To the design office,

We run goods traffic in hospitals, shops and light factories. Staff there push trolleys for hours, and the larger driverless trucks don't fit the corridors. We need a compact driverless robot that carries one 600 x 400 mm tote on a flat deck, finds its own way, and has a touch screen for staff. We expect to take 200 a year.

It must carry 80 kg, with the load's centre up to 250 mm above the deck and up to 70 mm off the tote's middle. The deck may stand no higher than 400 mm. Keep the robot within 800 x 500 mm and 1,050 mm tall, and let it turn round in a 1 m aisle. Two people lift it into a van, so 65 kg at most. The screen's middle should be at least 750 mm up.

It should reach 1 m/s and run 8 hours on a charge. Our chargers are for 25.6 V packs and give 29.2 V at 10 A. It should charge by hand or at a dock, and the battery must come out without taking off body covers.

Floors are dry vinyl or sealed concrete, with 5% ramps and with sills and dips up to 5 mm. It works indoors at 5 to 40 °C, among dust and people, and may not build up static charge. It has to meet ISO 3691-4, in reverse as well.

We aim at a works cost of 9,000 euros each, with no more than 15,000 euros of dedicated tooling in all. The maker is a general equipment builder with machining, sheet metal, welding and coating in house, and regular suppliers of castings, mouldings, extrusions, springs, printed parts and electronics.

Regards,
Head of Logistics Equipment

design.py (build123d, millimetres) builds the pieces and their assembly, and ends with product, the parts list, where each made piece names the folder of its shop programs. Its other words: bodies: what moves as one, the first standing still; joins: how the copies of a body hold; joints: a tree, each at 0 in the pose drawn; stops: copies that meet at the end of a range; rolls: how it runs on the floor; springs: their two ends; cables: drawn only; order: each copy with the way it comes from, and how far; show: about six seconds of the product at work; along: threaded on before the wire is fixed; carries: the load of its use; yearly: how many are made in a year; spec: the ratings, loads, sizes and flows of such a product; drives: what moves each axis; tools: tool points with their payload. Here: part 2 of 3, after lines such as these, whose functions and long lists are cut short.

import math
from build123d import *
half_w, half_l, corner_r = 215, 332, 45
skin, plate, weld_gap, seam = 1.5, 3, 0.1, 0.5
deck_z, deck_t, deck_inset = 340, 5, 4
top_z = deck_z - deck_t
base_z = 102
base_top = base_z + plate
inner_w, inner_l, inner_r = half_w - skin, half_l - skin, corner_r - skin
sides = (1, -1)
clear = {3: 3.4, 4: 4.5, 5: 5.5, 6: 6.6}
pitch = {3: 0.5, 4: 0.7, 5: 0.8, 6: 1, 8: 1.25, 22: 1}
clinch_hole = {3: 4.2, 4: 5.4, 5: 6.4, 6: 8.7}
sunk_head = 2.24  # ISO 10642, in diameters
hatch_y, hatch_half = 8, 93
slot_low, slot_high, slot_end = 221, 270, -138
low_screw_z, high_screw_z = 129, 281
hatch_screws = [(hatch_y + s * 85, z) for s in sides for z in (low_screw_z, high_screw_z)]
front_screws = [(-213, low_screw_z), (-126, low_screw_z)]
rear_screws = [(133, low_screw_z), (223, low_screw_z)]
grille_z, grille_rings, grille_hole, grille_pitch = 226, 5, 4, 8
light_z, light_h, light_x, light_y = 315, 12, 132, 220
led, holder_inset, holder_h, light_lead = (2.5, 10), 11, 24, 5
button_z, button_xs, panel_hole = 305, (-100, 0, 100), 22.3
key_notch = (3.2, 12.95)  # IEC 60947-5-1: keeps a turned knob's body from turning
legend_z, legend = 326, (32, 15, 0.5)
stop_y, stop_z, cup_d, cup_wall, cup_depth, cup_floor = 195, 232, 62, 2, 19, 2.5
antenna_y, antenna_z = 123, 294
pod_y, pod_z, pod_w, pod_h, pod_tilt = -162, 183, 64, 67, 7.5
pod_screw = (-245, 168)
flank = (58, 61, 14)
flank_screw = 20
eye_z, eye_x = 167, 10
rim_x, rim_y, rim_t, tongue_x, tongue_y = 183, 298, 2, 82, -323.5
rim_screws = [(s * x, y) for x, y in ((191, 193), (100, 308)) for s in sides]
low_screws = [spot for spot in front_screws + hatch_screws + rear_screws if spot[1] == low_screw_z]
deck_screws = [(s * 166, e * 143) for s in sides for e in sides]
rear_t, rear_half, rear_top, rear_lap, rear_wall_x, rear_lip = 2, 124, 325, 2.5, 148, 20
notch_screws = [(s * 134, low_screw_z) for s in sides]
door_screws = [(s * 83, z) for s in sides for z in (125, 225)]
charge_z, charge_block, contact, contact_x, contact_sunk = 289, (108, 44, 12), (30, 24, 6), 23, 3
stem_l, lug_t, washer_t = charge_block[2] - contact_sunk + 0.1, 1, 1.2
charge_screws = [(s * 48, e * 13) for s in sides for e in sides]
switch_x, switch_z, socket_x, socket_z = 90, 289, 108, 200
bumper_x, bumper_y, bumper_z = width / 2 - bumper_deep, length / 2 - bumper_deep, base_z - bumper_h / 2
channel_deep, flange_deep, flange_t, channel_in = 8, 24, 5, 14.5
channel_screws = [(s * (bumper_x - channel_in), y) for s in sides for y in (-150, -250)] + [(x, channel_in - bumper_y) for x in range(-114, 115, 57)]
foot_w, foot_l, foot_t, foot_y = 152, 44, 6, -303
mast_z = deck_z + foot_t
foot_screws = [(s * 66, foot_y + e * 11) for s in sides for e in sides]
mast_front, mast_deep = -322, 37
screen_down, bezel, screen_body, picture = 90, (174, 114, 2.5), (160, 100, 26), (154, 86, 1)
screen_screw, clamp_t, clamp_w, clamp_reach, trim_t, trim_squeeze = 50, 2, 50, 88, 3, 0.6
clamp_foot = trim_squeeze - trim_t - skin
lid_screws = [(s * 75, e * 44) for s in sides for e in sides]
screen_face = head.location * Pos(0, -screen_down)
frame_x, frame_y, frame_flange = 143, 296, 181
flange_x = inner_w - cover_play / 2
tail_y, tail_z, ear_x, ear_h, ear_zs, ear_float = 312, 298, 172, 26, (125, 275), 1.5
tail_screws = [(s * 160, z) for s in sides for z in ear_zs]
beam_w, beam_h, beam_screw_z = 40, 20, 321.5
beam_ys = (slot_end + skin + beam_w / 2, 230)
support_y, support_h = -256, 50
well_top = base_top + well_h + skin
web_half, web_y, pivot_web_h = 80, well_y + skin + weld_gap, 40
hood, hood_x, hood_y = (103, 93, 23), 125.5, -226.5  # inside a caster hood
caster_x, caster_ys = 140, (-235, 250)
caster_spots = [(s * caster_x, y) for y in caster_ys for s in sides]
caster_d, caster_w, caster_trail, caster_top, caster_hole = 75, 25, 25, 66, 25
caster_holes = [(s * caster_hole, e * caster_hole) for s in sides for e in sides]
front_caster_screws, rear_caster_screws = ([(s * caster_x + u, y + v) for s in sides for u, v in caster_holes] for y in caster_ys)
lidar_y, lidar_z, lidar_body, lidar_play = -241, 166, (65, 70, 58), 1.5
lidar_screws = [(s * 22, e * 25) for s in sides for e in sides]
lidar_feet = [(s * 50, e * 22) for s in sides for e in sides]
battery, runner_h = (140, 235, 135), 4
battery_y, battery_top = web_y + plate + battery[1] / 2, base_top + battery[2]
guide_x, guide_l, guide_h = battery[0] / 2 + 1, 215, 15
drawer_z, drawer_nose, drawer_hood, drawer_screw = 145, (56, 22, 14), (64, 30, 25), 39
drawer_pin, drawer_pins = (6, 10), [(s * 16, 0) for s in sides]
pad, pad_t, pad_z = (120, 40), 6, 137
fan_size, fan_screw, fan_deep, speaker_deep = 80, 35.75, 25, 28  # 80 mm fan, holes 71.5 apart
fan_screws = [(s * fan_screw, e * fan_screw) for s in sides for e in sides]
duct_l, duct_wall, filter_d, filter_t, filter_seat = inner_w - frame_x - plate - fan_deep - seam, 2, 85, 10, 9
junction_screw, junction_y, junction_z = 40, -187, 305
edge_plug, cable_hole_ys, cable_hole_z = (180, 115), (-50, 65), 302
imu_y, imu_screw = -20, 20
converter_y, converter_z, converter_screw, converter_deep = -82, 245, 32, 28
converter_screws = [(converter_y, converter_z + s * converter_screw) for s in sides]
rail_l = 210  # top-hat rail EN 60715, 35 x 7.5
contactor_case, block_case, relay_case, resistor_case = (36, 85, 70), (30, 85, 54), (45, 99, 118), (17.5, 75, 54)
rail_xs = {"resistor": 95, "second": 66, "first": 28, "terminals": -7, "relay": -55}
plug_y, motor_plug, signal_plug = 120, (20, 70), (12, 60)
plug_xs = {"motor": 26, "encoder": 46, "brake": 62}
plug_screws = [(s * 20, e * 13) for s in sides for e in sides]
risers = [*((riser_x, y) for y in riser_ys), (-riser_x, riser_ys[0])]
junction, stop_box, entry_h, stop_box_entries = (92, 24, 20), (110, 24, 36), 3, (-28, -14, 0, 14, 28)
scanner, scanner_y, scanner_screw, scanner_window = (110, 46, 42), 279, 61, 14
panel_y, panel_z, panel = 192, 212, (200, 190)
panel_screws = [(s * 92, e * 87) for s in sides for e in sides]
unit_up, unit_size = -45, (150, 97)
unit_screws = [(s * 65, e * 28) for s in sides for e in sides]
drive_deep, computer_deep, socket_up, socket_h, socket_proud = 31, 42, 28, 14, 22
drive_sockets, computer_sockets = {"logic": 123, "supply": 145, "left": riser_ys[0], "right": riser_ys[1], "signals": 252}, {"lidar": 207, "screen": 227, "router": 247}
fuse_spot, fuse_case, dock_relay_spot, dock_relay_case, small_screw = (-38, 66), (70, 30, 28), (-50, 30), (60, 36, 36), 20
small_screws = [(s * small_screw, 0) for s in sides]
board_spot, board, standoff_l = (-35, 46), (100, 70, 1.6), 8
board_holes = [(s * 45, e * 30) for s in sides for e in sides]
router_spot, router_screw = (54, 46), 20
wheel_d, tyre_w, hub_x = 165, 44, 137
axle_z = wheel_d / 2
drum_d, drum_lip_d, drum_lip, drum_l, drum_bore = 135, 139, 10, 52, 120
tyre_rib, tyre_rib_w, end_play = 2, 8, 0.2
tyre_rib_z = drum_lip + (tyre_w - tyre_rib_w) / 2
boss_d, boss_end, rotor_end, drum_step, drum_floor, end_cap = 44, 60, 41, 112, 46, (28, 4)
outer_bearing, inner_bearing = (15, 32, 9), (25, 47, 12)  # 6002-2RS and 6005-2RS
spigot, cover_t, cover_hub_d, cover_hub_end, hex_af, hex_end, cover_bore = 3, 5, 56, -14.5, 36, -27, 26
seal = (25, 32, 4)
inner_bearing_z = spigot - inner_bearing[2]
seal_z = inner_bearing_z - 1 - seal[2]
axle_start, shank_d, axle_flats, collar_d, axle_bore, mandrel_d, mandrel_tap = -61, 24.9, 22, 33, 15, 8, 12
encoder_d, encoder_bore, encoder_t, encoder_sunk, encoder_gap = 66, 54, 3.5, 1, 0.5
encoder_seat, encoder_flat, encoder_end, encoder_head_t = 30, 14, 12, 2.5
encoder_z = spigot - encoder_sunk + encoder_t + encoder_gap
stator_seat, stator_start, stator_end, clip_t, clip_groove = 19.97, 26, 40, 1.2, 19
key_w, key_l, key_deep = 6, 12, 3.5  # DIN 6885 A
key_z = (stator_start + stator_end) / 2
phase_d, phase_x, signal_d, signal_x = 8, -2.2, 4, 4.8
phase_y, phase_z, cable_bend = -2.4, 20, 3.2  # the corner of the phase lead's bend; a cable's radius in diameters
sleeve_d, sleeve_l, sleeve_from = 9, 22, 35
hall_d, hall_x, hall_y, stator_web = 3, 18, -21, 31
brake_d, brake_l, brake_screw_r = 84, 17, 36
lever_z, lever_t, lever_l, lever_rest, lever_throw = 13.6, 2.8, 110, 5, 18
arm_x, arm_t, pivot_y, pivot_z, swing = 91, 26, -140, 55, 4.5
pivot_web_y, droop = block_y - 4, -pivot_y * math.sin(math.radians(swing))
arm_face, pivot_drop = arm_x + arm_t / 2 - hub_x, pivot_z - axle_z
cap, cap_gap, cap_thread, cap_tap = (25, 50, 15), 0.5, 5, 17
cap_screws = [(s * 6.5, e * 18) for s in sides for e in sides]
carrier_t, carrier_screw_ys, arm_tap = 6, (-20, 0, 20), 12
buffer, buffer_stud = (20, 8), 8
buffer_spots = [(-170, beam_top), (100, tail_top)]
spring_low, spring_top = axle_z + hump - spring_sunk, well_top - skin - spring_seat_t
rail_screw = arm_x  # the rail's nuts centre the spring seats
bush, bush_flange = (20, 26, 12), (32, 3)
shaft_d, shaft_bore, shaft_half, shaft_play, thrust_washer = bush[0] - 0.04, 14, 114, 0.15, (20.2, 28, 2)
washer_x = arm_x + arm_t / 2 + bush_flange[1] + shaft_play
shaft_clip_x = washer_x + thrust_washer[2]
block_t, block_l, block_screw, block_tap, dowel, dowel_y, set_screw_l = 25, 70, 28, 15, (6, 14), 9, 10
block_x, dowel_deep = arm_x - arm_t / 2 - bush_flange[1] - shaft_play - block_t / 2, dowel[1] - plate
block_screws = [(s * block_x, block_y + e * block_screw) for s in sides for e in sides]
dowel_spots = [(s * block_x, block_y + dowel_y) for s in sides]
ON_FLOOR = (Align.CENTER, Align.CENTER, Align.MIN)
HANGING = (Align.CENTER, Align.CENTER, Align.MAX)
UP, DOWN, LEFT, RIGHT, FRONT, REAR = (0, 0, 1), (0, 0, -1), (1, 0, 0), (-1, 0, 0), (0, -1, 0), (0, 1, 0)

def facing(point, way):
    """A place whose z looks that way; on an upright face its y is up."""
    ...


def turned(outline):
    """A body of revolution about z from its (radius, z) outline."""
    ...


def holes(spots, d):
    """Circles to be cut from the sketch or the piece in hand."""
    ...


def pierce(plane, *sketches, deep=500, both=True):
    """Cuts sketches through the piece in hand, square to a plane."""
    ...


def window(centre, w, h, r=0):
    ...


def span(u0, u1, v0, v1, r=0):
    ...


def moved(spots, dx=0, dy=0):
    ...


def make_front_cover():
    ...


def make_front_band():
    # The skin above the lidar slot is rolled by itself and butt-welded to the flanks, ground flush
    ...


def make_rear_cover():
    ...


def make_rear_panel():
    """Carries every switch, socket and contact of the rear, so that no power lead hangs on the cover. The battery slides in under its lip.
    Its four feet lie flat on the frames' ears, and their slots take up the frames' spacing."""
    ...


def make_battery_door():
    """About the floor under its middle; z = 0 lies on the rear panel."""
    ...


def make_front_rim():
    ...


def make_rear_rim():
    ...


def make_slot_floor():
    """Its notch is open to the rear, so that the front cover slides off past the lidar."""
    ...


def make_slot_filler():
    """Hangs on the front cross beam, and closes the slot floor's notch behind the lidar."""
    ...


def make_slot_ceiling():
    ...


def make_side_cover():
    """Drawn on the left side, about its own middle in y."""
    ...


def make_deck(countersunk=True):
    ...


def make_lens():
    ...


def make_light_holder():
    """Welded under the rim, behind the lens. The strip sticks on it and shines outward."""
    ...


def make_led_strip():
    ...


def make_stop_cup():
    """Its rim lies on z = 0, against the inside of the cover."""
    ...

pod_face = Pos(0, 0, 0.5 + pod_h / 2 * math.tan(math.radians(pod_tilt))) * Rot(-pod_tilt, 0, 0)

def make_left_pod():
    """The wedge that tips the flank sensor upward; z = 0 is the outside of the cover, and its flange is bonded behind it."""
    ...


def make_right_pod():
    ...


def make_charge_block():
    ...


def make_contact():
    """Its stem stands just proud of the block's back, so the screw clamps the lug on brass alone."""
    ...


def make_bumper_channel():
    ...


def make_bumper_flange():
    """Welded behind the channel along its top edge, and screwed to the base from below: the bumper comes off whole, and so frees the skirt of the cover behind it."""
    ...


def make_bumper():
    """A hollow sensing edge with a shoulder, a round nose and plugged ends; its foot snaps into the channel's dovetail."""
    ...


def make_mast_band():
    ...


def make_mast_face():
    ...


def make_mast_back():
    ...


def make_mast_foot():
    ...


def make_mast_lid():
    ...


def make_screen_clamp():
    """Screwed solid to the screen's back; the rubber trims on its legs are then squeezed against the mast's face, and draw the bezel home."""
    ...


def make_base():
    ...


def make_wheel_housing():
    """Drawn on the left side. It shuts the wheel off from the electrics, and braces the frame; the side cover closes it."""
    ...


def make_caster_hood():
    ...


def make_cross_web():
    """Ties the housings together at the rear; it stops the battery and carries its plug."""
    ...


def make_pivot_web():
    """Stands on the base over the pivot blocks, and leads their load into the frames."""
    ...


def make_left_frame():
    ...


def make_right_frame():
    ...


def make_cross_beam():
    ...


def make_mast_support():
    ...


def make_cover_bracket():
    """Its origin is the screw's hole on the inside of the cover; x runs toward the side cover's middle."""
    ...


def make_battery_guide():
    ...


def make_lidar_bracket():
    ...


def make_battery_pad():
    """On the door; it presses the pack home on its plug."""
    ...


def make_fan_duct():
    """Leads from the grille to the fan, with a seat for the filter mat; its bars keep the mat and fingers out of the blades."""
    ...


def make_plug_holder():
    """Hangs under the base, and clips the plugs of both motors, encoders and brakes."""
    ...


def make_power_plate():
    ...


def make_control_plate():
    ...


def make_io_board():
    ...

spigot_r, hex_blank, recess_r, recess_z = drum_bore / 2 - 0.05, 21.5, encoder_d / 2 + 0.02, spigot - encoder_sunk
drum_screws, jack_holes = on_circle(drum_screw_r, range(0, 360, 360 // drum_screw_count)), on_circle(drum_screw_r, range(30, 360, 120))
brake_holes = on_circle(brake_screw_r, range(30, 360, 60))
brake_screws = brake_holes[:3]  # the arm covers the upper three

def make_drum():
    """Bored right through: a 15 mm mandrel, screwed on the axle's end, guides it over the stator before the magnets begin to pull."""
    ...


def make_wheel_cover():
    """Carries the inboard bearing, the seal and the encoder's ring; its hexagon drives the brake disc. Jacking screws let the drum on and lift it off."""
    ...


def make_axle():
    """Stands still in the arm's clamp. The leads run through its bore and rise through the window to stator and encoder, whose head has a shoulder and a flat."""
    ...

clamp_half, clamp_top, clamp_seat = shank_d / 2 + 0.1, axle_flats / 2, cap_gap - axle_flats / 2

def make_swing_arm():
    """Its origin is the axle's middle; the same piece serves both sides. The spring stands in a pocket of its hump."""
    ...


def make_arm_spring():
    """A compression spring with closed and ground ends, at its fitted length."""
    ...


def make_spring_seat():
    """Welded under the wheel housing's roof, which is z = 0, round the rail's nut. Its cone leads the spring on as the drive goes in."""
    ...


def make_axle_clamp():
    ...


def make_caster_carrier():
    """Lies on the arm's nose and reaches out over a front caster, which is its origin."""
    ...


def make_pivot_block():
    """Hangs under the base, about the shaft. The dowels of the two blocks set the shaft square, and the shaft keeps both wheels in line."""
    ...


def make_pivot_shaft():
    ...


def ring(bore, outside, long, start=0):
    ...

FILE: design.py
def make_tyre():
    """Stretched over the drum; its rib lies in the drum's groove, so that turning on the spot can't walk it off."""
    with BuildPart() as tyre:
        add(ring(drum_d - 3, wheel_d, tyre_w, drum_lip))
        fillet(tyre.edges().filter_by(GeomType.CIRCLE).group_by(SortBy.RADIUS)[-1], 6)
        add(ring(drum_d - 2 * tyre_rib - 1, drum_d, tyre_rib_w, tyre_rib_z))
    return tyre.part


def make_stator():
    """27 wound teeth on a keyed spider."""
    with BuildPart() as stator:
        add(turned([(10, stator_start), (15, stator_start), (15, stator_web), (31, stator_web), (31, 18), (38, 18), (38, stator_end), (10, stator_end)]))
        with BuildSketch(Plane.XY.offset(18)):
            with PolarLocations(45, 27):
                Rectangle(16, 5)
            with PolarLocations(52.4, 27):
                Rectangle(2, 9.5)
        extrude(amount=stator_end - 18)
        with BuildSketch(Plane.XY.offset(14)):
            with PolarLocations(44.5, 27):
                Rectangle(11, 8.4)
        extrude(amount=30)
        pierce(Plane.XY, span(-key_w / 2, key_w / 2, 0, -12.8))
    return stator.part


def make_rotor():
    """30 magnets in a steel ring."""
    with BuildPart() as rotor:
        add(ring(114, drum_bore - 0.06, 24, rotor_end - 24))
        with BuildSketch(Plane.XY.offset(rotor_end - 23)):
            with PolarLocations(55.8, 30):
                Rectangle(3.2, 10)
        extrude(amount=22)
    return rotor.part


def make_brake():
    with BuildPart() as brake:
        add(turned([(22, 0), (brake_d / 2, 0), (brake_d / 2, brake_l), (22, brake_l), (22, 13.2), (31, 13.2), (31, 8.8), (22, 8.8)]))
        add(ring(2 * brake_screw_r, brake_d, lever_t + 0.1, lever_z - 0.05), mode=Mode.SUBTRACT)
        with Locations(*brake_holes):
            Cylinder(2, 12, align=ON_FLOOR, mode=Mode.SUBTRACT)
    return brake.part


def make_brake_lever():
    """A cam ring that lifts the armature and latches there. Its knob lies behind the tyre, under the skirt."""
    with BuildPart() as lever:
        with BuildSketch(Plane.XY.offset(lever_z)):
            Circle(brake_d / 2)
            add(span(0, lever_l + 7, -7, 7, 6))
            Circle(brake_screw_r + 0.05, mode=Mode.SUBTRACT)
        extrude(amount=lever_t)
        with Locations((lever_l, 0, lever_z + lever_t)):
            Cylinder(6, 26, align=ON_FLOOR)
    return lever.part


def make_encoder_head():
    with BuildPart() as reader:
        Cylinder(encoder_d / 2, encoder_head_t, align=ON_FLOOR)
        Cylinder(collar_d / 2 + 1.5, encoder_end - encoder_z, align=ON_FLOOR)
        with BuildSketch():
            Circle(encoder_seat / 2 + 0.02)
            add(span(-collar_d, collar_d, -encoder_flat - 0.05, -collar_d), mode=Mode.SUBTRACT)
        extrude(amount=encoder_end, mode=Mode.SUBTRACT)
    return reader.part


def make_brake_disc():
    with BuildPart() as disc:
        with BuildSketch(Plane.XY.offset(9)):
            Circle(30.5)
            RegularPolygon(hex_af / 2 + 0.1, 6, major_radius=False, mode=Mode.SUBTRACT)
        extrude(amount=4)
    return disc.part


def make_axle_gland():
    """Seals the axle's bore and grips both leads."""
    with BuildPart() as gland:
        Cylinder(axle_bore / 2 + 0.4, 8, align=ON_FLOOR)
        pierce(Plane.XY, holes([(phase_x, 0)], phase_d), holes([(signal_x, 0)], signal_d))
    return gland.part


def make_lead_sleeve():
    """Shrunk on the phase lead, it follows its bend and shields it from the edges of the axle's window."""
    r = cable_bend * phase_d
    with BuildPart() as sleeve:
        with BuildSketch():
            with Locations((0, -r)):
                Circle(sleeve_d / 2)
                Circle(phase_d / 2, mode=Mode.SUBTRACT)
        revolve(axis=Axis((0, 0, 0), (-1, 0, 0)), revolution_arc=math.degrees(sleeve_l / r))
    return Pos(0, phase_y + r, phase_z - r) * Rot(-sleeve_from, 0, 0) * sleeve.part


def make_key():
    with BuildPart() as key:
        with BuildSketch():
            SlotOverall(key_l, key_w, rotation=90)
        extrude(amount=key_w)
    return key.part


def make_circlip():
    with BuildPart() as clip:
        add(ring(clip_groove, 25, clip_t))
        pierce(Plane.XY, window((0, 12), 3, 10))
    return clip.part


def make_bush():
    (bore, seat, long), (rim_d, thick) = bush, bush_flange
    outside = seat + 0.04  # s7
    return turned([(bore / 2, thick), (rim_d / 2, thick), (rim_d / 2, 0), (outside / 2, 0), (outside / 2, -long), (bore / 2, -long)])


def make_buffer():
    return turned([(0, buffer[1]), (buffer[0] / 2, buffer[1]), (buffer[0] / 2, 0), (3, 0), (3, -buffer_stud), (0, -buffer_stud)])


def inline_plug(d, long):
    """A plug on its socket, with its coupling nut, about the middle of the barrel that is clipped."""
    with BuildPart() as pair:
        Cylinder(d / 2, long)
        chamfer(pair.edges().filter_by(GeomType.CIRCLE), d / 6)
        add(ring(0, d + 2, 10, 8))
    return pair.part


def make_edge_plug():
    """An angled plug under the base, on a socket that reaches up through it."""
    with BuildPart() as plug:
        Box(14, 14, 18, align=HANGING)
        Cylinder(5, 9, align=ON_FLOOR)
    return plug.part


def make_lug():
    with BuildPart() as lug:
        with BuildSketch():
            Circle(5.5)
            add(span(-3, 3, 0, 18))
            Circle(2.65, mode=Mode.SUBTRACT)
        extrude(amount=lug_t)
        with Locations(facing((0, 9, 3), REAR)):
            Cylinder(2.8, 9, align=ON_FLOOR)
    return lug.part


def make_caster_plate():
    with BuildPart() as top:
        with BuildSketch():
            RectangleRounded(caster_top, caster_top, 7)
            add(holes(caster_holes, clear[6]), mode=Mode.SUBTRACT)
        extrude(amount=-4)
        Cylinder(25, 10, align=HANGING)
        add(turned([(0, 0), (9.1, 0), (9.1, -4), (6.05, -4), (6.05, -10), (0, -10)]), mode=Mode.SUBTRACT)
    return top.part


def make_caster_fork():
    wheel = (caster_trail, caster_d / 2 - base_z)
    with BuildPart() as fork:
        add(turned([(0, -1), (9, -1), (9, -3.95), (6, -3.95), (6, -10.05), (25, -10.05), (25, -20), (0, -20)]))
        with BuildSketch(*[Plane.YZ.offset(x) for x in (caster_w / 2 + 0.1, -caster_w / 2 - 3.1)]):
            Polygon((-19, -15), (wheel[0] - 8, wheel[1] - 4), (wheel[0] + 9, wheel[1]), (wheel[0] + 6, -40), (19, -15), align=None)
            with Locations(wheel):
                Circle(9.5)
        extrude(amount=3)
        with Locations((0, *wheel)):
            Cylinder(4, caster_w + 11, rotation=(0, 90, 0))
    return fork.part


def make_caster_wheel():
    with BuildPart() as wheel:
        add(ring(8.1, caster_d, caster_w, -caster_w / 2))
        fillet(wheel.edges().filter_by(GeomType.CIRCLE).group_by(SortBy.RADIUS)[-1], 5)
        add([ring(22, 52, 4, z) for z in (caster_w / 2 - 4, -caster_w / 2)], mode=Mode.SUBTRACT)
    return wheel.part


def housing(w, h, deep, r=3, taps=(), tap=(4, 8), through=(), fins=0, plugs=(), proud=5):
    """A unit's case on z = 0: tapped from behind or drilled through, with cooling fins and plugs (x, y, w, h) on its front."""
    with BuildPart() as case:
        Box(w, h, deep, align=ON_FLOOR)
        fillet(case.edges().filter_by(Axis.Z), r)
        if fins:
            with Locations((0, -h / 6, deep)):
                with GridLocations((w - 20) / fins, 0, fins, 1):
                    Box((w - 20) / fins - 2.5, h / 2, 6, align=HANGING, mode=Mode.SUBTRACT)
        for x, y, plug_w, plug_h in plugs:
            with Locations((x, y, deep)):
                Box(plug_w, plug_h, proud, align=ON_FLOOR)
        if taps:
            with Locations(*taps):
                Cylinder(tap[0] / 2, tap[1], align=ON_FLOOR, mode=Mode.SUBTRACT)
        for spots, d in through:
            pierce(Plane.XY, holes(spots, d))
    return case.part


def make_servo_drive():
    return housing(*unit_size, drive_deep, taps=unit_screws, fins=16, proud=socket_proud,
                   plugs=[(panel_y - y, socket_up, {"logic": 10, "signals": 20}.get(name, 28), socket_h) for name, y in drive_sockets.items()])


def make_computer():
    return housing(*unit_size, computer_deep, taps=unit_screws, fins=18, proud=socket_proud, plugs=[(y - panel_y, socket_up, 14, socket_h) for y in computer_sockets.values()])


def make_lidar():
    with BuildPart() as lidar:
        add(housing(*lidar_body, taps=lidar_screws, tap=(3, 7)))
        add(turned([(0, lidar_body[2]), (26, lidar_body[2]), (26, 66), (23, 66), (26, 90), (26, 97), (24, 99), (0, 99)]))
    return lidar.part


def make_rear_scanner():
    """Hangs under the base, and looks astern below the bumper."""
    w, long, tall = scanner
    with BuildPart() as case:
        with Locations((0, 0, -tall)):
            add(housing(*scanner, r=6))
        with Locations((0, 0, -plate)):
            add(housing(2 * scanner_screw + 12, 20, plate, through=[([(s * scanner_screw, 0) for s in sides], clear[4])]))
        pierce(Plane.XZ.offset(-long / 2), window((0, 2 + scanner_window / 2 - tall), w - 20, scanner_window, 2), deep=0.5)
    return case.part


def make_stop_box():
    """A row of separate terminals under a lid. Five cables plug in from below, and one at each end."""
    w, h, deep = stop_box
    with BuildPart() as case:
        add(housing(*stop_box, through=[([(s * junction_screw, 0) for s in sides], clear[4])]))
        with Locations(*[facing((x, -h / 2, deep / 2), FRONT) for x in stop_box_entries], *[facing((s * w / 2, 0, deep / 2), (s, 0, 0)) for s in sides]):
            Cylinder(4.5, entry_h, align=ON_FLOOR)
    return case.part


def make_screen():
    with BuildPart() as screen:
        with Locations((0, 0, -screen_body[2])):
            add(housing(*screen_body, taps=[(s * screen_screw, 0) for s in sides]))
        add(housing(*bezel))
        pierce(Plane.XY.offset(bezel[2]), window((0, 0), *picture[:2]), deep=picture[2])
    return screen.part


def make_clamp_trim():
    with BuildPart() as trim:
        with BuildSketch(Plane.XZ):
            add(span(-2.5, 2.5, -6, trim_t))
            add(span(0.1 - clamp_t / 2, clamp_t / 2 - 0.1, -6, 0), mode=Mode.SUBTRACT)
        extrude(amount=clamp_w / 2, both=True)
    return trim.part


def make_screen_glass():
    with BuildPart() as glass:
        Box(*picture, align=HANGING)
    return glass.part


def make_button():
    return turned([(0, 2.5), (8.5, 2.5), (8.5, 1.5), (9.5, 1.5), (9.5, 2.5), (11.5, 2.5), (12.5, 1), (12.5, 0), (11, 0), (11, -16), (9.5, -16), (9.5, -24), (0, -24)])


def make_legend_plate():
    return housing(*legend, r=1)


def key_lug(sheet_t=cup_floor):
    with BuildPart() as lug:
        extrude(span(0, key_notch[1] - 0.3, 0.1 - key_notch[0] / 2, key_notch[0] / 2 - 0.1), amount=0.1 - sheet_t)
    return lug.part


def make_release_button():
    """Worked only by its key, which springs back when it is let go."""
    with BuildPart() as lock:
        add(turned([(0, 4), (8, 4), (8, 3), (13, 3), (14.5, 1.5), (14.5, 0), (11, 0), (11, -16), (9.5, -16), (9.5, -24), (0, -24)]))
        add(key_lug(rear_t))
        pierce(Plane.XY.offset(4), window((0, 0), 2, 8), deep=12)
    return lock.part


def make_stop_button():
    with BuildPart() as button:
        add(turned([(0, 28), (20, 28), (20, 17), (11, 15), (11, 11), (14.5, 10), (14.5, 0), (11, 0), (11, -14), (10, -14), (10, -36), (0, -36)]))
        fillet(button.edges().group_by(Axis.Z)[-1], 4)
        add(key_lug())
    return button.part


def make_antenna():
    """A paddle on a hinged bulkhead base, folded back along x."""
    with BuildPart() as antenna:
        with BuildSketch(Plane.XY.offset(1.5)):
            add(span(0, 110, -7.5, 7.5, 4))
        extrude(amount=7.5)
        fillet(antenna.edges().group_by(Axis.Z)[-1], 3)
        Cylinder(9, 9.5, align=ON_FLOOR)
        chamfer(antenna.edges().group_by(Axis.Z)[-1], 0.4)
        Cylinder(3, 12, align=HANGING)
        with Locations((0, 0, 9.5)):
            Hole(2.5, 1.5)
    return antenna.part


def make_main_switch():
    with BuildPart() as switch:
        with Locations((0, 0, -cup_floor - 30)):
            add(housing(40, 40, 30))
        add(ring(0, 22, 9, -cup_floor))
        with Locations((0, 0, -0.1)):
            add(key_lug())
        with Locations((0, 0, 6)):
            Box(6, 19, 9, align=ON_FLOOR)
    return switch.part


def make_charge_socket():
    return turned([(0, -5), (8, -5), (8, 3), (14, 3), (14, 0), (11, 0), (11, -22), (0, -22)])


def make_fan():
    with BuildPart() as fan:
        add(housing(fan_size, fan_size, fan_deep, 4, through=[([(0, 0)], fan_size - 4), (fan_screws, clear[4])]))
        Cylinder(15, 23, align=ON_FLOOR)
        with PolarLocations(26, 4):
            Box(26, 4, 2.5, align=ON_FLOOR)
        with Locations((0, 0, 13)):
            with PolarLocations(24, 7):
                Box(24, 17, 1.2, rotation=(45, 0, 0))
    return fan.part


def make_speaker():
    with BuildPart() as speaker:
        add(housing(fan_size, fan_size, speaker_deep, 4, through=[(fan_screws, clear[4])]))
        add(turned([(0, speaker_deep), (35, speaker_deep), (10, 12), (0, 15)]), mode=Mode.SUBTRACT)
        Cylinder(22, 12, align=HANGING)
    return speaker.part


def make_battery():
    """It slides on two runners. Its socket is sunk in its front, and its handle in its rear."""
    w, long, tall = battery
    with BuildPart() as pack:
        with Locations((0, 0, runner_h)):
            add(housing(w, long, tall - runner_h, r=6))
        with Locations(*[(s * 45, 0) for s in sides]):
            Box(12, long - 12, runner_h, align=ON_FLOOR)
        pierce(Plane.XZ.offset(long / 2), window((0, drawer_z - base_top), drawer_nose[0] + 0.4, drawer_nose[1] + 0.4, 3), deep=drawer_nose[2] - plate + 1)
        pierce(Plane.XZ.offset(long / 2), window((0, drawer_z - base_top), 2 * drawer_screw + 12, drawer_hood[1], 3), deep=2)
        pierce(Plane.XZ.offset(long / 2), holes(moved(drawer_pins, 0, drawer_z - base_top), drawer_pin[0]), deep=drawer_nose[2] + drawer_pin[1])
        pierce(Plane.XZ.offset(-long / 2), window((0, 92), 110, 66, 8), deep=38)
        with Locations((0, long / 2 - 7, 92)):
            Cylinder(6, 112, rotation=(0, 90, 0))
    return pack.part


def make_battery_plug():
    """z = 0 lies on the web, through which its nose reaches the pack."""
    with BuildPart() as plug:
        add(housing(2 * drawer_screw + 12, drawer_hood[1], 5, through=[([(s * drawer_screw, 0) for s in sides], clear[4])]))
        add(housing(*drawer_hood))
        with Locations((0, 0, -drawer_nose[2])):
            add(housing(*drawer_nose))
    return plug.part


def make_din_rail():
    with BuildPart() as rail:
        with BuildSketch(Plane.YZ):
            Polygon((-17.5, 6.5), (-13.5, 6.5), (-13.5, 0), (13.5, 0), (13.5, 6.5), (17.5, 6.5), (17.5, 7.5), (12.5, 7.5), (12.5, 1), (-12.5, 1), (-12.5, 7.5), (-17.5, 7.5), align=None)
        extrude(amount=rail_l / 2, both=True)
        pierce(Plane.XY, holes([(s * rail_screw, 0) for s in sides], clear[4]))
    return rail.part


def rail_module(w, h, deep):
    """A case whose foot clips over the top-hat rail, with its terminals in front."""
    with BuildPart() as module:
        with Locations((0, 0, 4)):
            Box(w, h, deep - 4, align=ON_FLOOR)
        chamfer(module.edges().filter_by(Axis.X).group_by(Axis.Z)[-1], 3)
        pierce(Plane.YZ, span(-17.5, 17.5, 6.5, 7.5), span(-17, 17, 0, 6.5),
               *(span(s * y, s * (y + 1.5), z, 24) for s in sides for y, z in ((16, 7.5), (19, 0))))
    return module.part


# ---------------------------------------------------------------- Standard parts

def make_cap_screw(d, long):
    r = {3: 2.75, 4: 3.5, 5: 4.25, 6: 5}[d]
    return socketed([(r, 0), (r, 0.9 * d), (r - 0.1 * d, d)], d, long, d - 1 + 0.5 * (d == 3))


def make_button_screw(d, long):
    r, h = {3: (2.85, 1.65), 4: (3.8, 2.2), 5: (4.75, 2.75), 6: (5.25, 3.3)}[d]
    return socketed([(r, 0), (r, 0.15 * h), (0.9 * r, 0.4 * h), (0.42 * r, h)], d, long, {3: 2, 4: 2.5, 5: 3, 6: 4}[d] - 0.3)


def make_sunk_screw(d, long):
    return socketed([(d / 2, -0.62 * d), (sunk_head * d / 2, 0)], d, long, {4: 2.5, 6: 4}[d])


def socketed(crown, d, long, key):
    under = [(d / 2, 0)] * (crown[0][0] > d / 2)
    with BuildPart() as screw:
        add(turned([(0, -long), (0.4 * d, -long), (d / 2, 0.1 * d - long), *under, *crown, (0, crown[-1][1])]))
        with BuildSketch(Plane.XY.offset(crown[-1][1])):
            RegularPolygon(key / 2, 6, major_radius=False)
        extrude(amount=-0.35 * d, mode=Mode.SUBTRACT)
    return screw.part


def make_nut(d, across, high):
    with BuildPart() as nut:
        with BuildSketch():
            RegularPolygon(across / 2, 6, major_radius=False)
            Circle(d / 2, mode=Mode.SUBTRACT)
        extrude(amount=high)
    return nut.part


def make_clinch_nut(d, outside, high):
    return turned([(d / 2, -0.9), (clinch_hole[d] / 2, -0.9), (clinch_hole[d] / 2, 0), (outside / 2, 0), (outside / 2, high), (d / 2, high)])


def make_dowel():
    with BuildPart() as pin:
        Cylinder(dowel[0] / 2, dowel[1], align=ON_FLOOR)
        chamfer(pin.edges().filter_by(GeomType.CIRCLE), 0.6)
    return pin.part


def bearing_rings(bore, outside, wide):
    race = bore + 0.318 * (outside - bore)
    return ring(bore, race, wide), ring(race + 0.1, outside, wide)


def make_grommet(hole, grip):
    r = hole / 2
    return turned([(0.72 * r, 2), (r + 3, 2), (r + 3, 0), (r, 0), (r, -grip), (1.09 * r, -grip), (r, -grip - 2), (0.72 * r, -grip - 2)])


# ---------------------------------------------------------------- Places

hubs = [facing((s * hub_x, 0, axle_z), (s, 0, 0)) for s in sides]
walls = [facing((s * (frame_x - plate), panel_y, panel_z), (-s, 0, 0)) for s in sides]
power_wall, control_wall = walls
board_place = control_wall * Pos(*board_spot, standoff_l - plate)
lid_face = screen_face * Pos(0, 0, -mast_deep) * Rot(0, 180, 0)
light_corners = [Pos(0, 0, light_z) * Rot(*turn) for turn in ((0, 0, 0), (0, 180, 0), (180, 0, 0), (0, 0, 180))]
junctions = [facing((0, support_y, junction_z), REAR), Pos(0, junction_y, base_top)]
stop_box_place, scanner_place = facing((0, beam_ys[1] + beam_w / 2, beam_screw_z), REAR), Pos(0, scanner_y, base_z)
converter_place = facing((frame_x, converter_y, converter_z), RIGHT)
drawer, door = facing((0, web_y, drawer_z), FRONT), facing((0, inner_l, 0), REAR)
rear_inside = inner_l - rear_t


def on_side(s, y, z, x=half_w):
    return facing((s * x, y, z), (s, 0, 0))


def on_end(end, x, z, y=half_l):
    return facing((x, end * y, z), (0, end, 0))

def on_rail(name):
    return Pos(rail_xs[name], 0, well_top)


def on_shaft(s, x):
    return on_side(s, pivot_y, pivot_z, x)


def behind(place, spots, depth):
    """Places on the back of a sheet, looking away from it."""
    return [place * facing((x, y, -depth), DOWN) for x, y in spots]


def copies(piece, places):
    return [place * piece for place in places]


pods = [on_side(s, pod_y, pod_z) for s in sides]
stops = [on_side(s, stop_y, stop_z, half_w - cup_depth) for s in sides]
buttons = [on_end(-1, x, button_z) for x in button_xs]
dock = on_end(1, 0, charge_z, rear_inside - charge_block[2])
main_switch = on_end(1, switch_x, switch_z, rear_inside - cup_depth + skin)
release, charge_socket = (on_end(1, s * socket_x, socket_z, inner_l) for s in sides)
stem_ends = behind(dock, [(s * contact_x, 0) for s in sides], stem_l + contact_sunk - charge_block[2])
vents = [on_side(s, hatch_y, grille_z, frame_x + plate) for s in sides]
brackets = [on_side(s, y, z, inner_w) * Rot(0, 0, 180 * (s * (y - hatch_y) > 0)) for s in sides for y, z in hatch_screws if z == high_screw_z]
turns = [Rot(0, 0, 90 - 90 * s) for s in sides]

if __name__ == "__main__":
    clinch_m4, clinch_m6, panel_nut, button = make_clinch_nut(4, 7.9, 2), make_clinch_nut(6, 11, 4), make_nut(22, 26, 3.5), make_button()
    m4x6, m4x8, m4x10 = make_button_screw(4, 6), make_button_screw(4, 8), make_button_screw(4, 10)
    circlip, grommet = make_circlip(), make_grommet(22, plate)
    assembly = Compound(children=[
        make_base(),  # Base-1
        *copies(make_wheel_housing(), turns),  # Wheel housing
        *copies(make_caster_hood(), [Pos(s * hood_x, hood_y, base_top) for s in sides]),  # Caster hood
        on_end(1, 0, 0, web_y) * make_cross_web(),  # Cross web-1
        facing((0, pivot_web_y, 0), FRONT) * make_pivot_web(),  # Pivot web-1
        *copies(make_battery_guide(), [Pos(s * (guide_x + plate / 2), web_y + plate + weld_gap + guide_l / 2, base_top) * Rot(0, 0, 90) for s in sides]),  # Battery guide
        make_left_frame(),  # Left frame-1
        make_right_frame(),  # Right frame-1
        *copies(make_cross_beam(), [Pos(0, y, top_z) * turn for y, turn in zip(beam_ys, turns)]),  # Cross beam
        make_mast_support(),  # Mast support-1
        *copies(make_cover_bracket(), brackets),  # Cover bracket
        *copies(clinch_m4, [behind(place, [(0, 0)], plate)[0] for place in brackets]),  # Bracket nut
        *copies(clinch_m4, [behind(on_side(s, y, z, flange_x), [(0, 0)], plate)[0] for s in sides for y, z in low_screws]),  # Flange nut
        *copies(clinch_m4, behind(Pos(0, lidar_y, base_top), lidar_feet, plate)),  # Lidar nut
        *copies(clinch_m4, [place for box in junctions for place in behind(box, [(s * junction_screw, 0) for s in sides], plate)]),  # Junction nut
        *copies(clinch_m4, [place for wall in walls for place in behind(wall, panel_screws, 2 * plate)]),  # Plate nut
        *copies(clinch_m4, [place for vent in vents for place in behind(vent, fan_screws, plate)]),  # Vent nut
        *copies(clinch_m4, [facing((x, tail_y - plate, z), FRONT) for x, z in tail_screws]),  # Tail nut
        *copies(clinch_m4, [on_side(1, y, z, frame_x + plate) for y, z in converter_screws]),  # Converter nut
        *copies(clinch_m4, behind(Pos(0, 0, well_top), [(s * rail_screw, 0) for s in sides], skin)),  # Rail nut
        *copies(make_clinch_nut(5, 8.7, 2), [Pos(x, e * y, base_top) for e in sides for x, y in channel_screws]),  # Channel nut
        *copies(clinch_m6, [Pos(x, y, base_top) for x, y in rear_caster_screws]),  # Base nut
        *copies(clinch_m6, [facing((x, y, top_z - plate), DOWN) for x, y in deck_screws + foot_screws]),  # Top nut
        *copies(grommet, [Pos(0, foot_y, top_z), *[on_side(s, y, cable_hole_z, frame_x + plate) for s in sides for y in cable_hole_ys]]),  # Grommet
        *copies(grommet, [Pos(x, y, base_top) for x, y in risers]),  # Base grommet
        facing((0, foot_y, deck_z), DOWN) * make_grommet(25, foot_t),  # Foot grommet-1
        *copies(make_caster_plate(), [Pos(x, y, base_z) for x, y in caster_spots]),  # Caster plate
        *copies(make_caster_fork(), [Pos(x, y, base_z) for x, y in caster_spots]),  # Caster fork
        *copies(make_caster_wheel(), [facing((x, y + caster_trail, caster_d / 2), LEFT) for x, y in caster_spots]),  # Caster wheel
        *copies(make_cap_screw(6, 12), [facing((x, y, base_z - 4), DOWN) for x, y in rear_caster_screws]),  # Caster screw
        *copies(make_cap_screw(6, 10), [facing((x, y, base_z - 4), DOWN) for x, y in front_caster_screws]),  # Front caster screw
        *copies(make_caster_carrier(), [Pos(s * caster_x, caster_ys[0], base_z) * turn for s, turn in zip(sides, turns)]),  # Caster carrier
        *copies(make_button_screw(6, 16), [Pos(s * arm_x, caster_ys[0] + y, base_z + carrier_t) for s in sides for y in carrier_screw_ys]),  # Carrier screw
        *copies(make_axle(), hubs),  # Axle
        *copies(make_axle_gland(), [hub * Pos(0, 0, axle_start + 1) * turn for hub, turn in zip(hubs, turns)]),  # Axle gland
        *copies(make_lead_sleeve(), [hub * Pos(s * phase_x, 0, 0) for s, hub in zip(sides, hubs)]),  # Lead sleeve
        *copies(make_key(), [hub * facing((0, key_deep - stator_seat / 2, key_z), FRONT) for hub in hubs]),  # Key
        *copies(make_stator(), hubs),  # Stator
        *copies(circlip, [hub * Pos(0, 0, stator_end) for hub in hubs]),  # Circlip
        *copies(make_encoder_head(), [hub * Pos(0, 0, encoder_z) for hub in hubs]),  # Encoder head
        *copies(ring(encoder_bore, encoder_d, encoder_t), [hub * Pos(0, 0, recess_z) for hub in hubs]),  # Encoder ring
        *copies(bearing_rings(*inner_bearing)[0], [hub * Pos(0, 0, inner_bearing_z) for hub in hubs]),  # Inboard bearing inner
        *copies(bearing_rings(*inner_bearing)[1], [hub * Pos(0, 0, inner_bearing_z) for hub in hubs]),  # Inboard bearing outer
        *copies(bearing_rings(*outer_bearing)[0], [hub * Pos(0, 0, drum_floor + end_play) for hub in hubs]),  # Outboard bearing inner
        *copies(bearing_rings(*outer_bearing)[1], [hub * Pos(0, 0, drum_floor + end_play) for hub in hubs]),  # Outboard bearing outer
        *copies(make_drum(), hubs),  # Drum
        *copies(ring(0, end_cap[0] + 0.2, end_cap[1]), [hub * Pos(0, 0, boss_end - end_cap[1]) for hub in hubs]),  # End cap
        *copies(make_rotor(), hubs),  # Rotor
        *copies(make_tyre(), hubs),  # Tyre
        *copies(make_wheel_cover(), hubs),  # Wheel cover
        *copies(ring(shank_d, seal[1] + 0.2, seal[2]), [hub * Pos(0, 0, seal_z) for hub in hubs]),  # Shaft seal
        *copies(make_cap_screw(4, 12), [place for hub in hubs for place in behind(hub, drum_screws, cover_t)]),  # Drum screw
        *copies(make_brake(), [hub * Pos(0, 0, arm_face) for hub in hubs]),  # Brake
        *copies(make_brake_disc(), [hub * Pos(0, 0, arm_face) for hub in hubs]),  # Brake disc
        *copies(make_brake_lever(), [hub * Pos(0, 0, arm_face) * turn * Rot(0, 0, -s * lever_rest) for s, hub, turn in zip(sides, hubs, turns)]),  # Brake lever
        *copies(make_cap_screw(4, 35), [place for hub in hubs for place in behind(hub, brake_screws, arm_t - arm_face)]),  # Brake screw
        *copies(make_swing_arm(), [Pos(s * arm_x, 0, axle_z) for s in sides]),  # Swing arm
        *copies(make_bush(), [facing((s * arm_x + e * arm_t / 2, pivot_y, pivot_z), (e, 0, 0)) for s in sides for e in sides]),  # Bush
        *copies(make_buffer(), [Pos(s * arm_x, y, axle_z + z) for s in sides for y, z in buffer_spots]),  # Buffer
        *copies(make_arm_spring(), [Pos(s * arm_x, 0, spring_low) for s in sides]),  # Arm spring
        *copies(make_spring_seat(), [facing((s * arm_x, 0, well_top - skin), DOWN) for s in sides]),  # Spring seat
        *copies(make_axle_clamp(), [Pos(s * arm_x, 0, axle_z - clamp_top) for s in sides]),  # Axle clamp
        *copies(make_cap_screw(cap_thread, 30), [facing((s * arm_x + x, y, axle_z - clamp_top - cap[2]), DOWN) for s in sides for x, y in cap_screws]),  # Clamp screw
        *copies(make_pivot_block(), [Pos(s * block_x, pivot_y, pivot_z) for s in sides]),  # Pivot block
        *copies(make_dowel(), [Pos(x, y, base_z - dowel_deep) for x, y in dowel_spots]),  # Dowel
        *copies(make_cap_screw(6, 16), [Pos(x, y, base_top) for x, y in block_screws]),  # Block screw
        on_shaft(1, 0) * make_pivot_shaft(),  # Pivot shaft-1
        *copies(ring(0, 6, set_screw_l, -set_screw_l), [facing((s * block_x, pivot_y, pivot_z - shaft_d / 2 - set_screw_l), DOWN) for s in sides]),  # Shaft screw
        *copies(ring(*thrust_washer), [on_shaft(s, washer_x) for s in sides]),  # Thrust washer
        *copies(circlip, [on_shaft(s, shaft_clip_x) for s in sides]),  # Pivot clip
        Pos(0, plug_y, base_z) * make_plug_holder(),  # Plug holder-1
        *copies(m4x6, behind(Pos(0, plug_y, base_z), plug_screws, plate)),  # Holder screw
        *copies(inline_plug(*motor_plug), [on_end(1, s * plug_xs["motor"], axle_z, plug_y) for s in sides]),  # Motor plug
        *copies(inline_plug(*signal_plug), [on_end(1, s * plug_xs["encoder"], axle_z, plug_y) for s in sides]),  # Signal plug
        *copies(inline_plug(*signal_plug), [on_end(1, s * plug_xs["brake"], axle_z, plug_y) for s in sides]),  # Brake plug
        *copies(make_edge_plug(), [Pos(edge_plug[0], e * edge_plug[1], base_z) for e in sides]),  # Edge plug
        *copies(make_nut(10, 16, 5), [Pos(edge_plug[0], e * edge_plug[1], base_top) for e in sides]),  # Edge plug nut
        Pos(0, battery_y, base_top) * make_battery(),  # Battery-1
        drawer * make_battery_plug(),  # Battery plug-1
        *copies(ring(0, *drawer_pin), behind(drawer, drawer_pins, drawer_nose[2])),  # Battery pin
        *copies(m4x8, [drawer * Pos(s * drawer_screw, 0, 5) for s in sides]),  # Battery plug screw
        door * make_battery_door(),  # Battery door-1
        door * Pos(0, pad_z) * make_battery_pad(),  # Battery pad-1
        *copies(m4x8, [door * Pos(x, z, skin) for x, z in door_screws]),  # Door screw
        Pos(0, imu_y, base_top) * housing(50, 30, 12, through=[([(s * imu_screw, 0) for s in sides], clear[3])]),  # Inertial sensor-1
        *copies(make_cap_screw(3, 16), [Pos(s * imu_screw, imu_y, base_top + 12) for s in sides]),  # Inertial sensor screw
        power_wall * make_power_plate(),  # Power plate-1
        control_wall * make_control_plate(),  # Control plate-1
        *copies(m4x10, [wall * Pos(x, y) for wall in walls for x, y in panel_screws]),  # Plate screw
        power_wall * Pos(0, unit_up) * make_servo_drive(),  # Servo drive-1
        control_wall * Pos(0, unit_up) * make_computer(),  # Computer-1
        control_wall * Pos(*router_spot) * housing(62, 70, 24, taps=[(0, s * router_screw) for s in sides]),  # Router-1
        power_wall * Pos(*fuse_spot) * housing(*fuse_case, taps=small_screws),  # Fuse holder-1
        power_wall * Pos(*dock_relay_spot) * housing(*dock_relay_case, taps=small_screws),  # Dock relay-1
        *copies(m4x8, [place for wall in walls for place in behind(wall, moved(unit_screws, 0, unit_up), plate)]),  # Unit screw
        *copies(m4x8, behind(control_wall, moved([(0, s * router_screw) for s in sides], *router_spot), plate)),  # Router screw
        *copies(m4x8, behind(power_wall, moved(small_screws, *fuse_spot) + moved(small_screws, *dock_relay_spot), plate)),  # Relay screw
        Pos(0, 0, well_top) * make_din_rail(),  # Rail-1
        *copies(m4x6, [Pos(s * rail_screw, 0, well_top + 1) for s in sides]),  # Rail screw
        on_rail("terminals") * rail_module(*block_case),  # Terminal block-1
        *copies(rail_module(*contactor_case), [on_rail("first"), on_rail("second")]),  # Contactor
        on_rail("resistor") * rail_module(*resistor_case),  # Precharge resistor-1
        on_rail("relay") * rail_module(*relay_case),  # Safety relay-1
        board_place * make_io_board(),  # IO board-1
        *copies(ring(3, clinch_hole[3], standoff_l), [board_place * Pos(x, y, -standoff_l) for x, y in board_holes]),  # Standoff
        *copies(make_button_screw(3, 6), [board_place * Pos(x, y, board[2]) for x, y in board_holes]),  # Board screw
        converter_place * housing(74, 76, converter_deep, through=[([(0, s * converter_screw) for s in sides], clear[4])], fins=8),  # Converter-1
        *copies(make_cap_screw(4, 35), [converter_place * Pos(0, s * converter_screw, converter_deep) for s in sides]),  # Converter screw
        vents[0] * make_speaker(),  # Speaker-1
        vents[1] * make_fan(),  # Fan-1
        vents[1] * Pos(0, 0, fan_deep) * make_fan_duct(),  # Fan duct-1
        vents[1] * Pos(0, 0, fan_deep + duct_l - filter_seat) * ring(0, filter_d, filter_t),  # Filter mat-1
        *copies(make_cap_screw(4, 35), [vent * Pos(x, y, z) for vent, z in zip(vents, (speaker_deep, fan_deep + plate)) for x, y in fan_screws]),  # Vent screw
        *copies(housing(*junction, through=[([(s * junction_screw, 0) for s in sides], clear[4])]), junctions),  # Junction box
        *copies(make_cap_screw(4, 25), [box * Pos(s * junction_screw, 0, junction[2]) for box in junctions for s in sides]),  # Junction screw
        stop_box_place * make_stop_box(),  # Stop terminal box-1
        *copies(make_cap_screw(4, 40), [stop_box_place * Pos(s * junction_screw, 0, stop_box[2]) for s in sides]),  # Stop box screw
        scanner_place * make_rear_scanner(),  # Rear scanner-1
        *copies(m4x6, behind(scanner_place, [(s * scanner_screw, 0) for s in sides], plate)),  # Scanner screw
        Pos(0, lidar_y, lidar_z) * make_lidar(),  # Lidar-1
        Pos(0, lidar_y) * make_lidar_bracket(),  # Lidar bracket-1
        *copies(make_cap_screw(3, 8), behind(Pos(0, lidar_y, lidar_z), lidar_screws, plate)),  # Lidar screw
        *copies(m4x10, [Pos(x, lidar_y + y, base_top + plate) for x, y in lidar_feet]),  # Bracket screw
        make_slot_filler(),  # Slot filler-1
        *copies(m4x6, [facing((s * junction_screw, slot_end, beam_screw_z), FRONT) for s in sides]),  # Filler screw
        *copies(make_bumper_channel(), [Pos(0, 0, bumper_z) * turn for turn in turns]),  # Bumper channel
        *copies(make_bumper_flange(), [Pos(0, 0, bumper_z) * turn for turn in turns]),  # Bumper flange
        *copies(make_bumper(), [Pos(0, 0, bumper_z) * turn for turn in turns]),  # Bumper
        *copies(make_button_screw(5, 10), [facing((x, e * y, base_z - flange_t), DOWN) for e in sides for x, y in channel_screws]),  # Channel screw
        make_front_cover(),  # Front cover-1
        make_front_band(),  # Front band-1
        make_front_rim(),  # Front rim-1
        make_slot_floor(),  # Slot floor-1
        make_slot_ceiling(),  # Slot ceiling-1
        make_rear_cover(),  # Rear cover-1
        make_rear_rim(),  # Rear rim-1
        make_rear_panel(),  # Rear panel-1
        *copies(clinch_m4, behind(door, door_screws + notch_screws, rear_t)),  # Panel nut
        *copies(m4x8, [on_end(1, x, z, tail_y + rear_t) for x, z in tail_screws]),  # Tail screw
        *copies(m4x8, [on_end(1, x, z) for x, z in notch_screws]),  # Notch screw
        *copies(clinch_m4, [facing((x, e * y, top_z - rim_t), DOWN) for e in (-1, 1) for x, y in rim_screws]),  # Rim nut
        *copies(make_stop_cup(), [place * Pos(0, 0, cup_depth - skin) for place in (*stops, main_switch)]),  # Stop cup
        *copies(make_side_cover(), [Pos(0, hatch_y) * turn for turn in turns]),  # Side cover
        *copies(m4x8, [on_side(s, y, z) for group in (front_screws, rear_screws, hatch_screws) for s in sides for y, z in group]),  # Cover screw
        *copies(make_lens(), light_corners),  # Lens
        *copies(make_light_holder(), [Pos(0, 0, top_z - rim_t - holder_h / 2 - light_z) * corner for corner in light_corners]),  # Light holder
        *copies(make_led_strip(), light_corners),  # LED strip
        buttons[0] * button,  # Start button-1
        buttons[1] * button,  # Reset button-1
        buttons[2] * button,  # Halt button-1
        *copies(make_legend_plate(), [on_end(-1, x, legend_z) for x in button_xs]),  # Legend plate
        *copies(panel_nut, [behind(place, [(0, 0)], skin)[0] for place in buttons]),  # Button nut
        *copies(make_stop_button(), stops),  # Emergency stop
        *copies(panel_nut, [behind(place, [(0, 0)], cup_floor)[0] for place in stops]),  # Stop nut
        *copies(make_antenna(), [on_side(s, antenna_y, antenna_z) * turn for s, turn in zip(sides, turns)]),  # Antenna
        *copies(make_nut(6, 10, 3), [facing((s * inner_w, antenna_y, antenna_z), (-s, 0, 0)) for s in sides]),  # Antenna nut
        pods[0] * make_left_pod(),  # Left pod-1
        pods[1] * make_right_pod(),  # Right pod-1
        *copies(housing(*flank, 1.5, taps=[(s * flank_screw, 0) for s in sides], tap=(3, 7)), [pod * pod_face * Pos(0, 0, -flank[2]) for pod in pods]),  # Flank sensor
        *copies(make_cap_screw(3, 8), [place for pod in pods for place in behind(pod * pod_face, [(s * flank_screw, 0) for s in sides], flank[2] + 3)]),  # Flank screw
        *copies(ring(4, 5, 6, -6), [on_side(s, *pod_screw, inner_w) for s in sides]),  # Pod insert
        *copies(m4x8, [on_side(s, *pod_screw) for s in sides]),  # Pod screw
        facing((0, -inner_l, eye_z), REAR) * housing(44, 18, 10),  # Low sensor-1
        dock * make_charge_block(),  # Charge block-1
        *copies(make_contact(), [dock * Pos(s * contact_x, 0, charge_block[2] - contact_sunk) for s in sides]),  # Contact
        *copies(ring(5.3, 15, washer_t), stem_ends),  # Contact washer
        *copies(make_lug(), [end * Pos(0, 0, washer_t) for end in stem_ends]),  # Lug
        *copies(ring(5.3, 11, washer_t), [end * Pos(0, 0, washer_t + lug_t) for end in stem_ends]),  # Spring washer
        *copies(make_cap_screw(5, 12), [end * Pos(0, 0, 2 * washer_t + lug_t) for end in stem_ends]),  # Contact screw
        *copies(m4x10, [dock * Pos(x, y, charge_block[2] + rear_t) for x, y in charge_screws]),  # Charge block screw
        main_switch * make_main_switch(),  # Main switch-1
        release * make_release_button(),  # Release button-1
        charge_socket * make_charge_socket(),  # Charge socket-1
        *copies(panel_nut, [main_switch, *[behind(place, [(0, 0)], rear_t)[0] for place in (release, charge_socket)]]),  # Rear nut
        Pos(0, 0, deck_z) * make_deck(),  # Deck-1
        *copies(make_sunk_screw(6, 16), [Pos(x, y, deck_z) for x, y in deck_screws]),  # Deck screw
        *copies(make_sunk_screw(4, 12), [Pos(x, e * y, deck_z) for x, y in rim_screws for e in sides]),  # Rim screw
        Pos(0, foot_y, deck_z) * make_mast_foot(),  # Mast foot-1
        make_mast_face(),  # Mast face-1
        make_mast_band(),  # Mast band-1
        make_mast_back(),  # Mast back-1
        *copies(make_button_screw(6, 20), [Pos(x, y, mast_z) for x, y in foot_screws]),  # Foot screw
        screen_face * make_screen(),  # Screen-1
        screen_face * Pos(0, 0, bezel[2]) * make_screen_glass(),  # Screen glass-1
        screen_face * make_screen_clamp(),  # Screen clamp-1
        *copies(make_clamp_trim(), [screen_face * Pos(s * (clamp_reach - clamp_t / 2), 0, clamp_foot) for s in sides]),  # Clamp trim
        *copies(m4x8, behind(screen_face, [(s * screen_screw, 0) for s in sides], screen_body[2] + clamp_t)),  # Screen screw
        lid_face * make_mast_lid(),  # Mast lid-1
        *copies(make_clinch_nut(3, 6.3, 1.5), behind(lid_face, lid_screws, skin)),  # Lid nut
        *copies(make_button_screw(3, 6), [lid_face * Pos(x, y, skin) for x, y in lid_screws]),  # Lid screw
    ])


# ---------------------------------------------------------------- Product

WHITE, GREY, BLACK, ANODISED = "#eeeeec paint", "#4a4d52 paint", "black plastic", "#1d1d20 aluminium"
S235, DC01, SHEET_ALU, BAR_ALU = "mild steel S235", "steel DC01", "aluminium 5052-H32", "aluminium 6061-T6"


def made(material, finish, *names):
    return {name: {"folder": name.lower().replace(" ", "_"), "material": material, "finish": finish} for name in names}


def standard(size, *names, **more):
    return {name: {"bought": size, **more} for name in names}


def unit(what, finish, grams, material="ABS", threads=(), **more):
    return {"bought": what, "finish": finish, "grams": grams, "material": material, **({"threads": list(threads)} if threads else {}), **more}


def female(d, spots, deep, start=0):
    return [{"male": False, "d": d, "pitch": pitch[d], "from": [x, y, start], "to": [x, y, start + deep]} for x, y in spots]


def male(d, start, end, fine=None):
    return [{"male": True, "d": d, "pitch": fine or pitch[d], "from": [0, 0, start], "to": [0, 0, end]}]


MOTOR = "frameless outer-rotor servo motor 120 x 22, 24 V 250 W, 6.5 N m at 10 A, 18 N m peak, with Hall sensors"
BRAKE = "spring-applied brake 84 x 17, 24 V 12 W, 8 N m, with latching hand release and its microswitch"
ENCODER = "magnetic ring encoder 66 mm, 1024 lines, 5 V"
CASTER = "swivel caster 75 x 25, antistatic polyurethane (10 megohm at most), ball races, 80 kg"
DRAWER = "floating blind-mate plug, 2 x 60 A, 2 x 15 A and 4 signal poles"
SCREEN = "7 inch touch screen panel, 12 V 6 W, Ethernet"

pieces = {
    **made(S235, GREY, "Base", "Left frame", "Right frame", "Cross beam", "Mast support", "Cover bracket", "Cross web", "Pivot web", "Battery guide", "Caster carrier", "Screen clamp",
           "Spring seat"),
    **made(DC01, GREY, "Wheel housing", "Caster hood"),
    **made(DC01, WHITE, "Front cover", "Front band", "Rear cover", "Side cover", "Slot floor", "Slot ceiling", "Slot filler", "Light holder",
           "Mast face", "Mast band", "Mast back", "Mast lid"),
    **made(S235, WHITE, "Front rim", "Rear rim", "Rear panel", "Stop cup", "Mast foot"),
    **made(SHEET_ALU, "#35343a paint", "Deck"),
    **made(SHEET_ALU, WHITE, "Battery door"),
    **made(SHEET_ALU, "aluminium", "Lidar bracket", "Power plate", "Control plate"),
    **made(BAR_ALU, "aluminium", "Swing arm", "Pivot block"),
    **made(BAR_ALU, ANODISED, "Drum", "Wheel cover"),
    **made("aluminium 6063-T6", ANODISED, "Bumper channel"),
    **made(SHEET_ALU, ANODISED, "Bumper flange"),
    **made("steel C45", "blackened steel", "Axle", "Axle clamp"),
    **made("hardened shaft steel", "steel", "Pivot shaft"),
    **made("spring steel", "blackened steel", "Arm spring"),
    **made("acrylic", "#ffd21e plastic", "Lens"),
    **made("PA12", "#eeeeec plastic", "Left pod", "Right pod", "Fan duct", "Plug holder"),
    **made("acetal (POM)", BLACK, "Charge block"),
    **made("brass C360", "nickel", "Contact"),
    **made("foam", "black rubber", "Battery pad"),
    **made("FR4", "green plastic", "IO board"),
    "Stator": unit(MOTOR, "copper", 1050, "steel"),
    "Rotor": unit(MOTOR, "steel", 340, "steel"),
    "Brake": unit(BRAKE, "blackened steel", 480, "steel", female(4, brake_holes, 12)),
    "Brake disc": unit(BRAKE, "#6b5a45 plastic", 25, "bakelite"),
    "Brake lever": unit(BRAKE, "blackened steel", 60, "steel"),
    "Encoder head": unit(ENCODER, "green plastic", 15, "FR4"),
    "Encoder ring": unit(ENCODER, "blackened steel", 25, "steel"),
    "Tyre": unit("polyurethane tyre band 165 x 44 with inner rib, for a 135 rim, 93 Shore A", "black rubber", 360, "TPU"),
    "Shaft seal": unit("shaft seal G 25x32x4", "black rubber", 3, "rubber NBR"),
    "End cap": unit("sealing end cap 28x4", "black rubber", 5, "rubber NBR"),
    "Axle gland": unit("two-hole sealing insert 15 x 8, for leads of 8 and 4", "black rubber", 1, "rubber NBR"),
    "Lead sleeve": unit("silicone heat-shrink sleeve 8 x 9 x 22", "black rubber", 0.4, "silicone"),
    "Key": unit("parallel key DIN6885 A 6x6x12", "steel", 3, "steel"),
    **{name: unit("circlip DIN471 20x1.2", "blackened steel", 2, "spring steel") for name in ("Circlip", "Pivot clip")},

    "Bush": unit("flanged sintered bronze bush 20x26x15", "bronze", 28, "sintered bronze"),
    "Thrust washer": unit("support washer DIN988 S 20x28x2", "steel", 5, "spring steel"),
    "Buffer": unit("polyurethane buffer 20 x 8, 90 Shore A, with stud M6 x 8", "black rubber", 9, "TPU", male(6, 0, -buffer_stud)),
    "Motor plug": unit("sealed inline plug and socket, keyed, 3 poles 30 A", BLACK, 45, "PA6"),
    "Signal plug": unit("sealed inline plug and socket M12, keyed (A-coded), 12 poles 1.5 A", BLACK, 20, "PA6"),
    "Brake plug": unit("sealed inline plug and socket M12, keyed (B-coded), 4 poles 4 A", BLACK, 20, "PA6"),
    "Edge plug": unit("angled plug M8 with its panel socket, keyed, 4 poles", BLACK, 15, "PA6", male(10, 0, 9, 0.75)),
    "Caster plate": unit(CASTER, "zinc steel", 190, "steel"),
    "Caster fork": unit(CASTER, "zinc steel", 230, "steel"),
    "Caster wheel": unit(CASTER, "#2b2b2d plastic", 130, "PA6"),
    "Battery": unit("slide-in LiFePO4 battery pack 25.6 V 30 Ah, with handle, sunk socket, protection board, thermistor, fused charge port and RS-485", "#22456e plastic", 6500),
    "Battery plug": unit(DRAWER, BLACK, 65, "PA6"),
    "Battery pin": unit(DRAWER, "brass", 2.5, "brass"),
    "Servo drive": unit("dual servo drive 24 V, 2 x 15 A, 2 x 30 A peak, separate 24 V logic supply, two-channel STO, quick-stop input, CAN, encoder repeat outputs",
                        ANODISED, 430, "aluminium", female(4, unit_screws, 8)),
    "Computer": unit("fanless navigation computer 12 V 18 W, Ethernet, CAN, RS-485", "aluminium", 750, "aluminium", female(4, unit_screws, 8)),
    "Router": unit("Wi-Fi router 12 V 3 W, two antenna ports", GREY, 150, "steel", female(4, [(0, s * router_screw) for s in sides], 8)),
    "Converter": unit("DC-DC converter 24 V to 12 V 8 A", "aluminium", 260, "aluminium"),
    "Inertial sensor": unit("inertial sensor 5 V 0.2 W, USB", "#b3261e paint", 35, "aluminium"),
    "Rail": unit("top-hat rail 35 x 7.5 x 210", "zinc steel", 70, "steel"),
    "Fuse holder": unit("covered fuse holder with a 40 A fuse", "#d8d8d2 plastic", 70, threads=female(4, small_screws, 8)),
    "Dock relay": unit("two-pole power relay 30 V 20 A DC, coil 12 V 1.8 W", "#3a3d42 plastic", 85, threads=female(4, small_screws, 8)),
    "Terminal block": unit("rail distribution block, two poles, 60 A, with branch fuses of 5 A and 3 A", "#8c9096 plastic", 90),
    "Contactor": unit("rail contactor 40 A DC, coil 24 V 3 W, mirror contact", "#3a3d42 plastic", 210),
    "Precharge resistor": unit("rail-mounted wirewound precharge resistor 10 ohm 10 W", "#8c9096 plastic", 55),
    "Safety relay": unit("rail safety relay 24 V 4 W, configurable, 20 inputs and 8 safe outputs of 2 A: two stop channels, two edges, two scanners, release key, "
                         "contactor feedback, speed monitor, monitored reset; outputs for contactors, STO and brakes", "#f2c500 plastic", 280),
    "Speaker": unit("speaker 80 mm, 8 ohm 5 W", BLACK, 160),
    "Fan": unit("fan 80 x 25, 12 V 1.5 W", BLACK, 75),
    "Filter mat": unit("open-cell filter mat G3, 85 x 10", "#3a3a3a rubber", 2, "foam"),
    "Junction box": unit("terminal box, 12 separate spring terminals with plug-in bridges and coded plugs", "#8c9096 plastic", 60),
    "Stop terminal box": unit("terminal box, 16 separate through terminals, seven entries with coded plugs", "#f2c500 plastic", 110),
    "Rear scanner": unit("solid-state safety scanner 150 deg, protective field 1 m, 24 V 3 W, two stop outputs", BLACK, 170),
    "Lidar": unit("2D safety lidar 270 deg, PL d, protective field 3 m, range 25 m, 24 V 4 W, two stop outputs, Ethernet", BLACK, 350, threads=female(3, lidar_screws, 7)),
    "Flank sensor": unit("time-of-flight area sensor 12 V 1.5 W, CAN", "#7d878d plastic", 70, threads=female(3, [(s * flank_screw, 0) for s in sides], 7)),
    "Low sensor": unit("infrared distance sensor 12 V 0.5 W, CAN, with adhesive gasket", BLACK, 12),
    "Bumper": unit("pressure-sensitive safety edge 25 x 18, 8.2 kohm end resistor", "black rubber", 300, "rubber EPDM"),
    "LED strip": unit("flexible LED strip amber 12 V 1.5 W, self-adhesive", "#ffd21e plastic", 8, "silicone"),
    **{name: unit(f"lit push button 22 mm 12 V, {colour}", finish, 35, threads=male(22, 0, -16))
       for name, colour, finish in (("Start button", "green", "#2f9e78 plastic"), ("Reset button", "blue", "#5f7fe0 plastic"), ("Halt button", "red", "#c4504a plastic"))},
    "Release button": unit("key switch 22 mm with spring return (hold to run), 24 V 3 A, two make contacts", "nickel", 50, threads=male(22, 0, -16)),
    "Lug": unit("crimped ring lug M5 for 2.5 mm2", "nickel", 2, "copper"),
    "Contact washer": unit("large brass washer ISO7093 M5", "brass", 1.6, "brass"),
    "Spring washer": unit("conical spring washer DIN6796 M5", "blackened steel", 0.7, "spring steel"),
    "Legend plate": unit("self-adhesive legend plate 32 x 15", "#e6b400 plastic", 0.3, "PVC"),
    "Emergency stop": unit("emergency stop button 22 mm, 40 mm head, two break contacts 24 V 3 A", "#d81e1e plastic", 45, threads=male(22, 0, -14)),
    "Antenna": unit("hinged Wi-Fi paddle antenna with bulkhead base", "#f6f6f2 plastic", 18, threads=male(6, 0, -12, 0.75)),
    "Main switch": unit("rotary battery switch 32 V 50 A", BLACK, 70, threads=male(22, 9 - cup_floor, -cup_floor)),
    "Charge socket": unit("charging socket 22 mm, 30 V 15 A, with shutter and three pilot break contacts", "nickel", 30, "zinc", male(22, 0, -22)),
    **{name: unit("panel nut M22x1", "nickel", 5, "brass", female(22, [(0, 0)], 3.5)) for name in ("Button nut", "Stop nut", "Rear nut")},
    **{name: unit("rubber grommet 16 x 22 x 3", "black rubber", 3, "rubber EPDM") for name in ("Grommet", "Base grommet")},
    "Foot grommet": unit("rubber grommet 18 x 25 x 6", "black rubber", 4, "rubber EPDM"),
    "Clamp trim": unit("rubber edge trim 5 x 9 for 2 mm sheet, 50 long", "black rubber", 2, "rubber EPDM"),
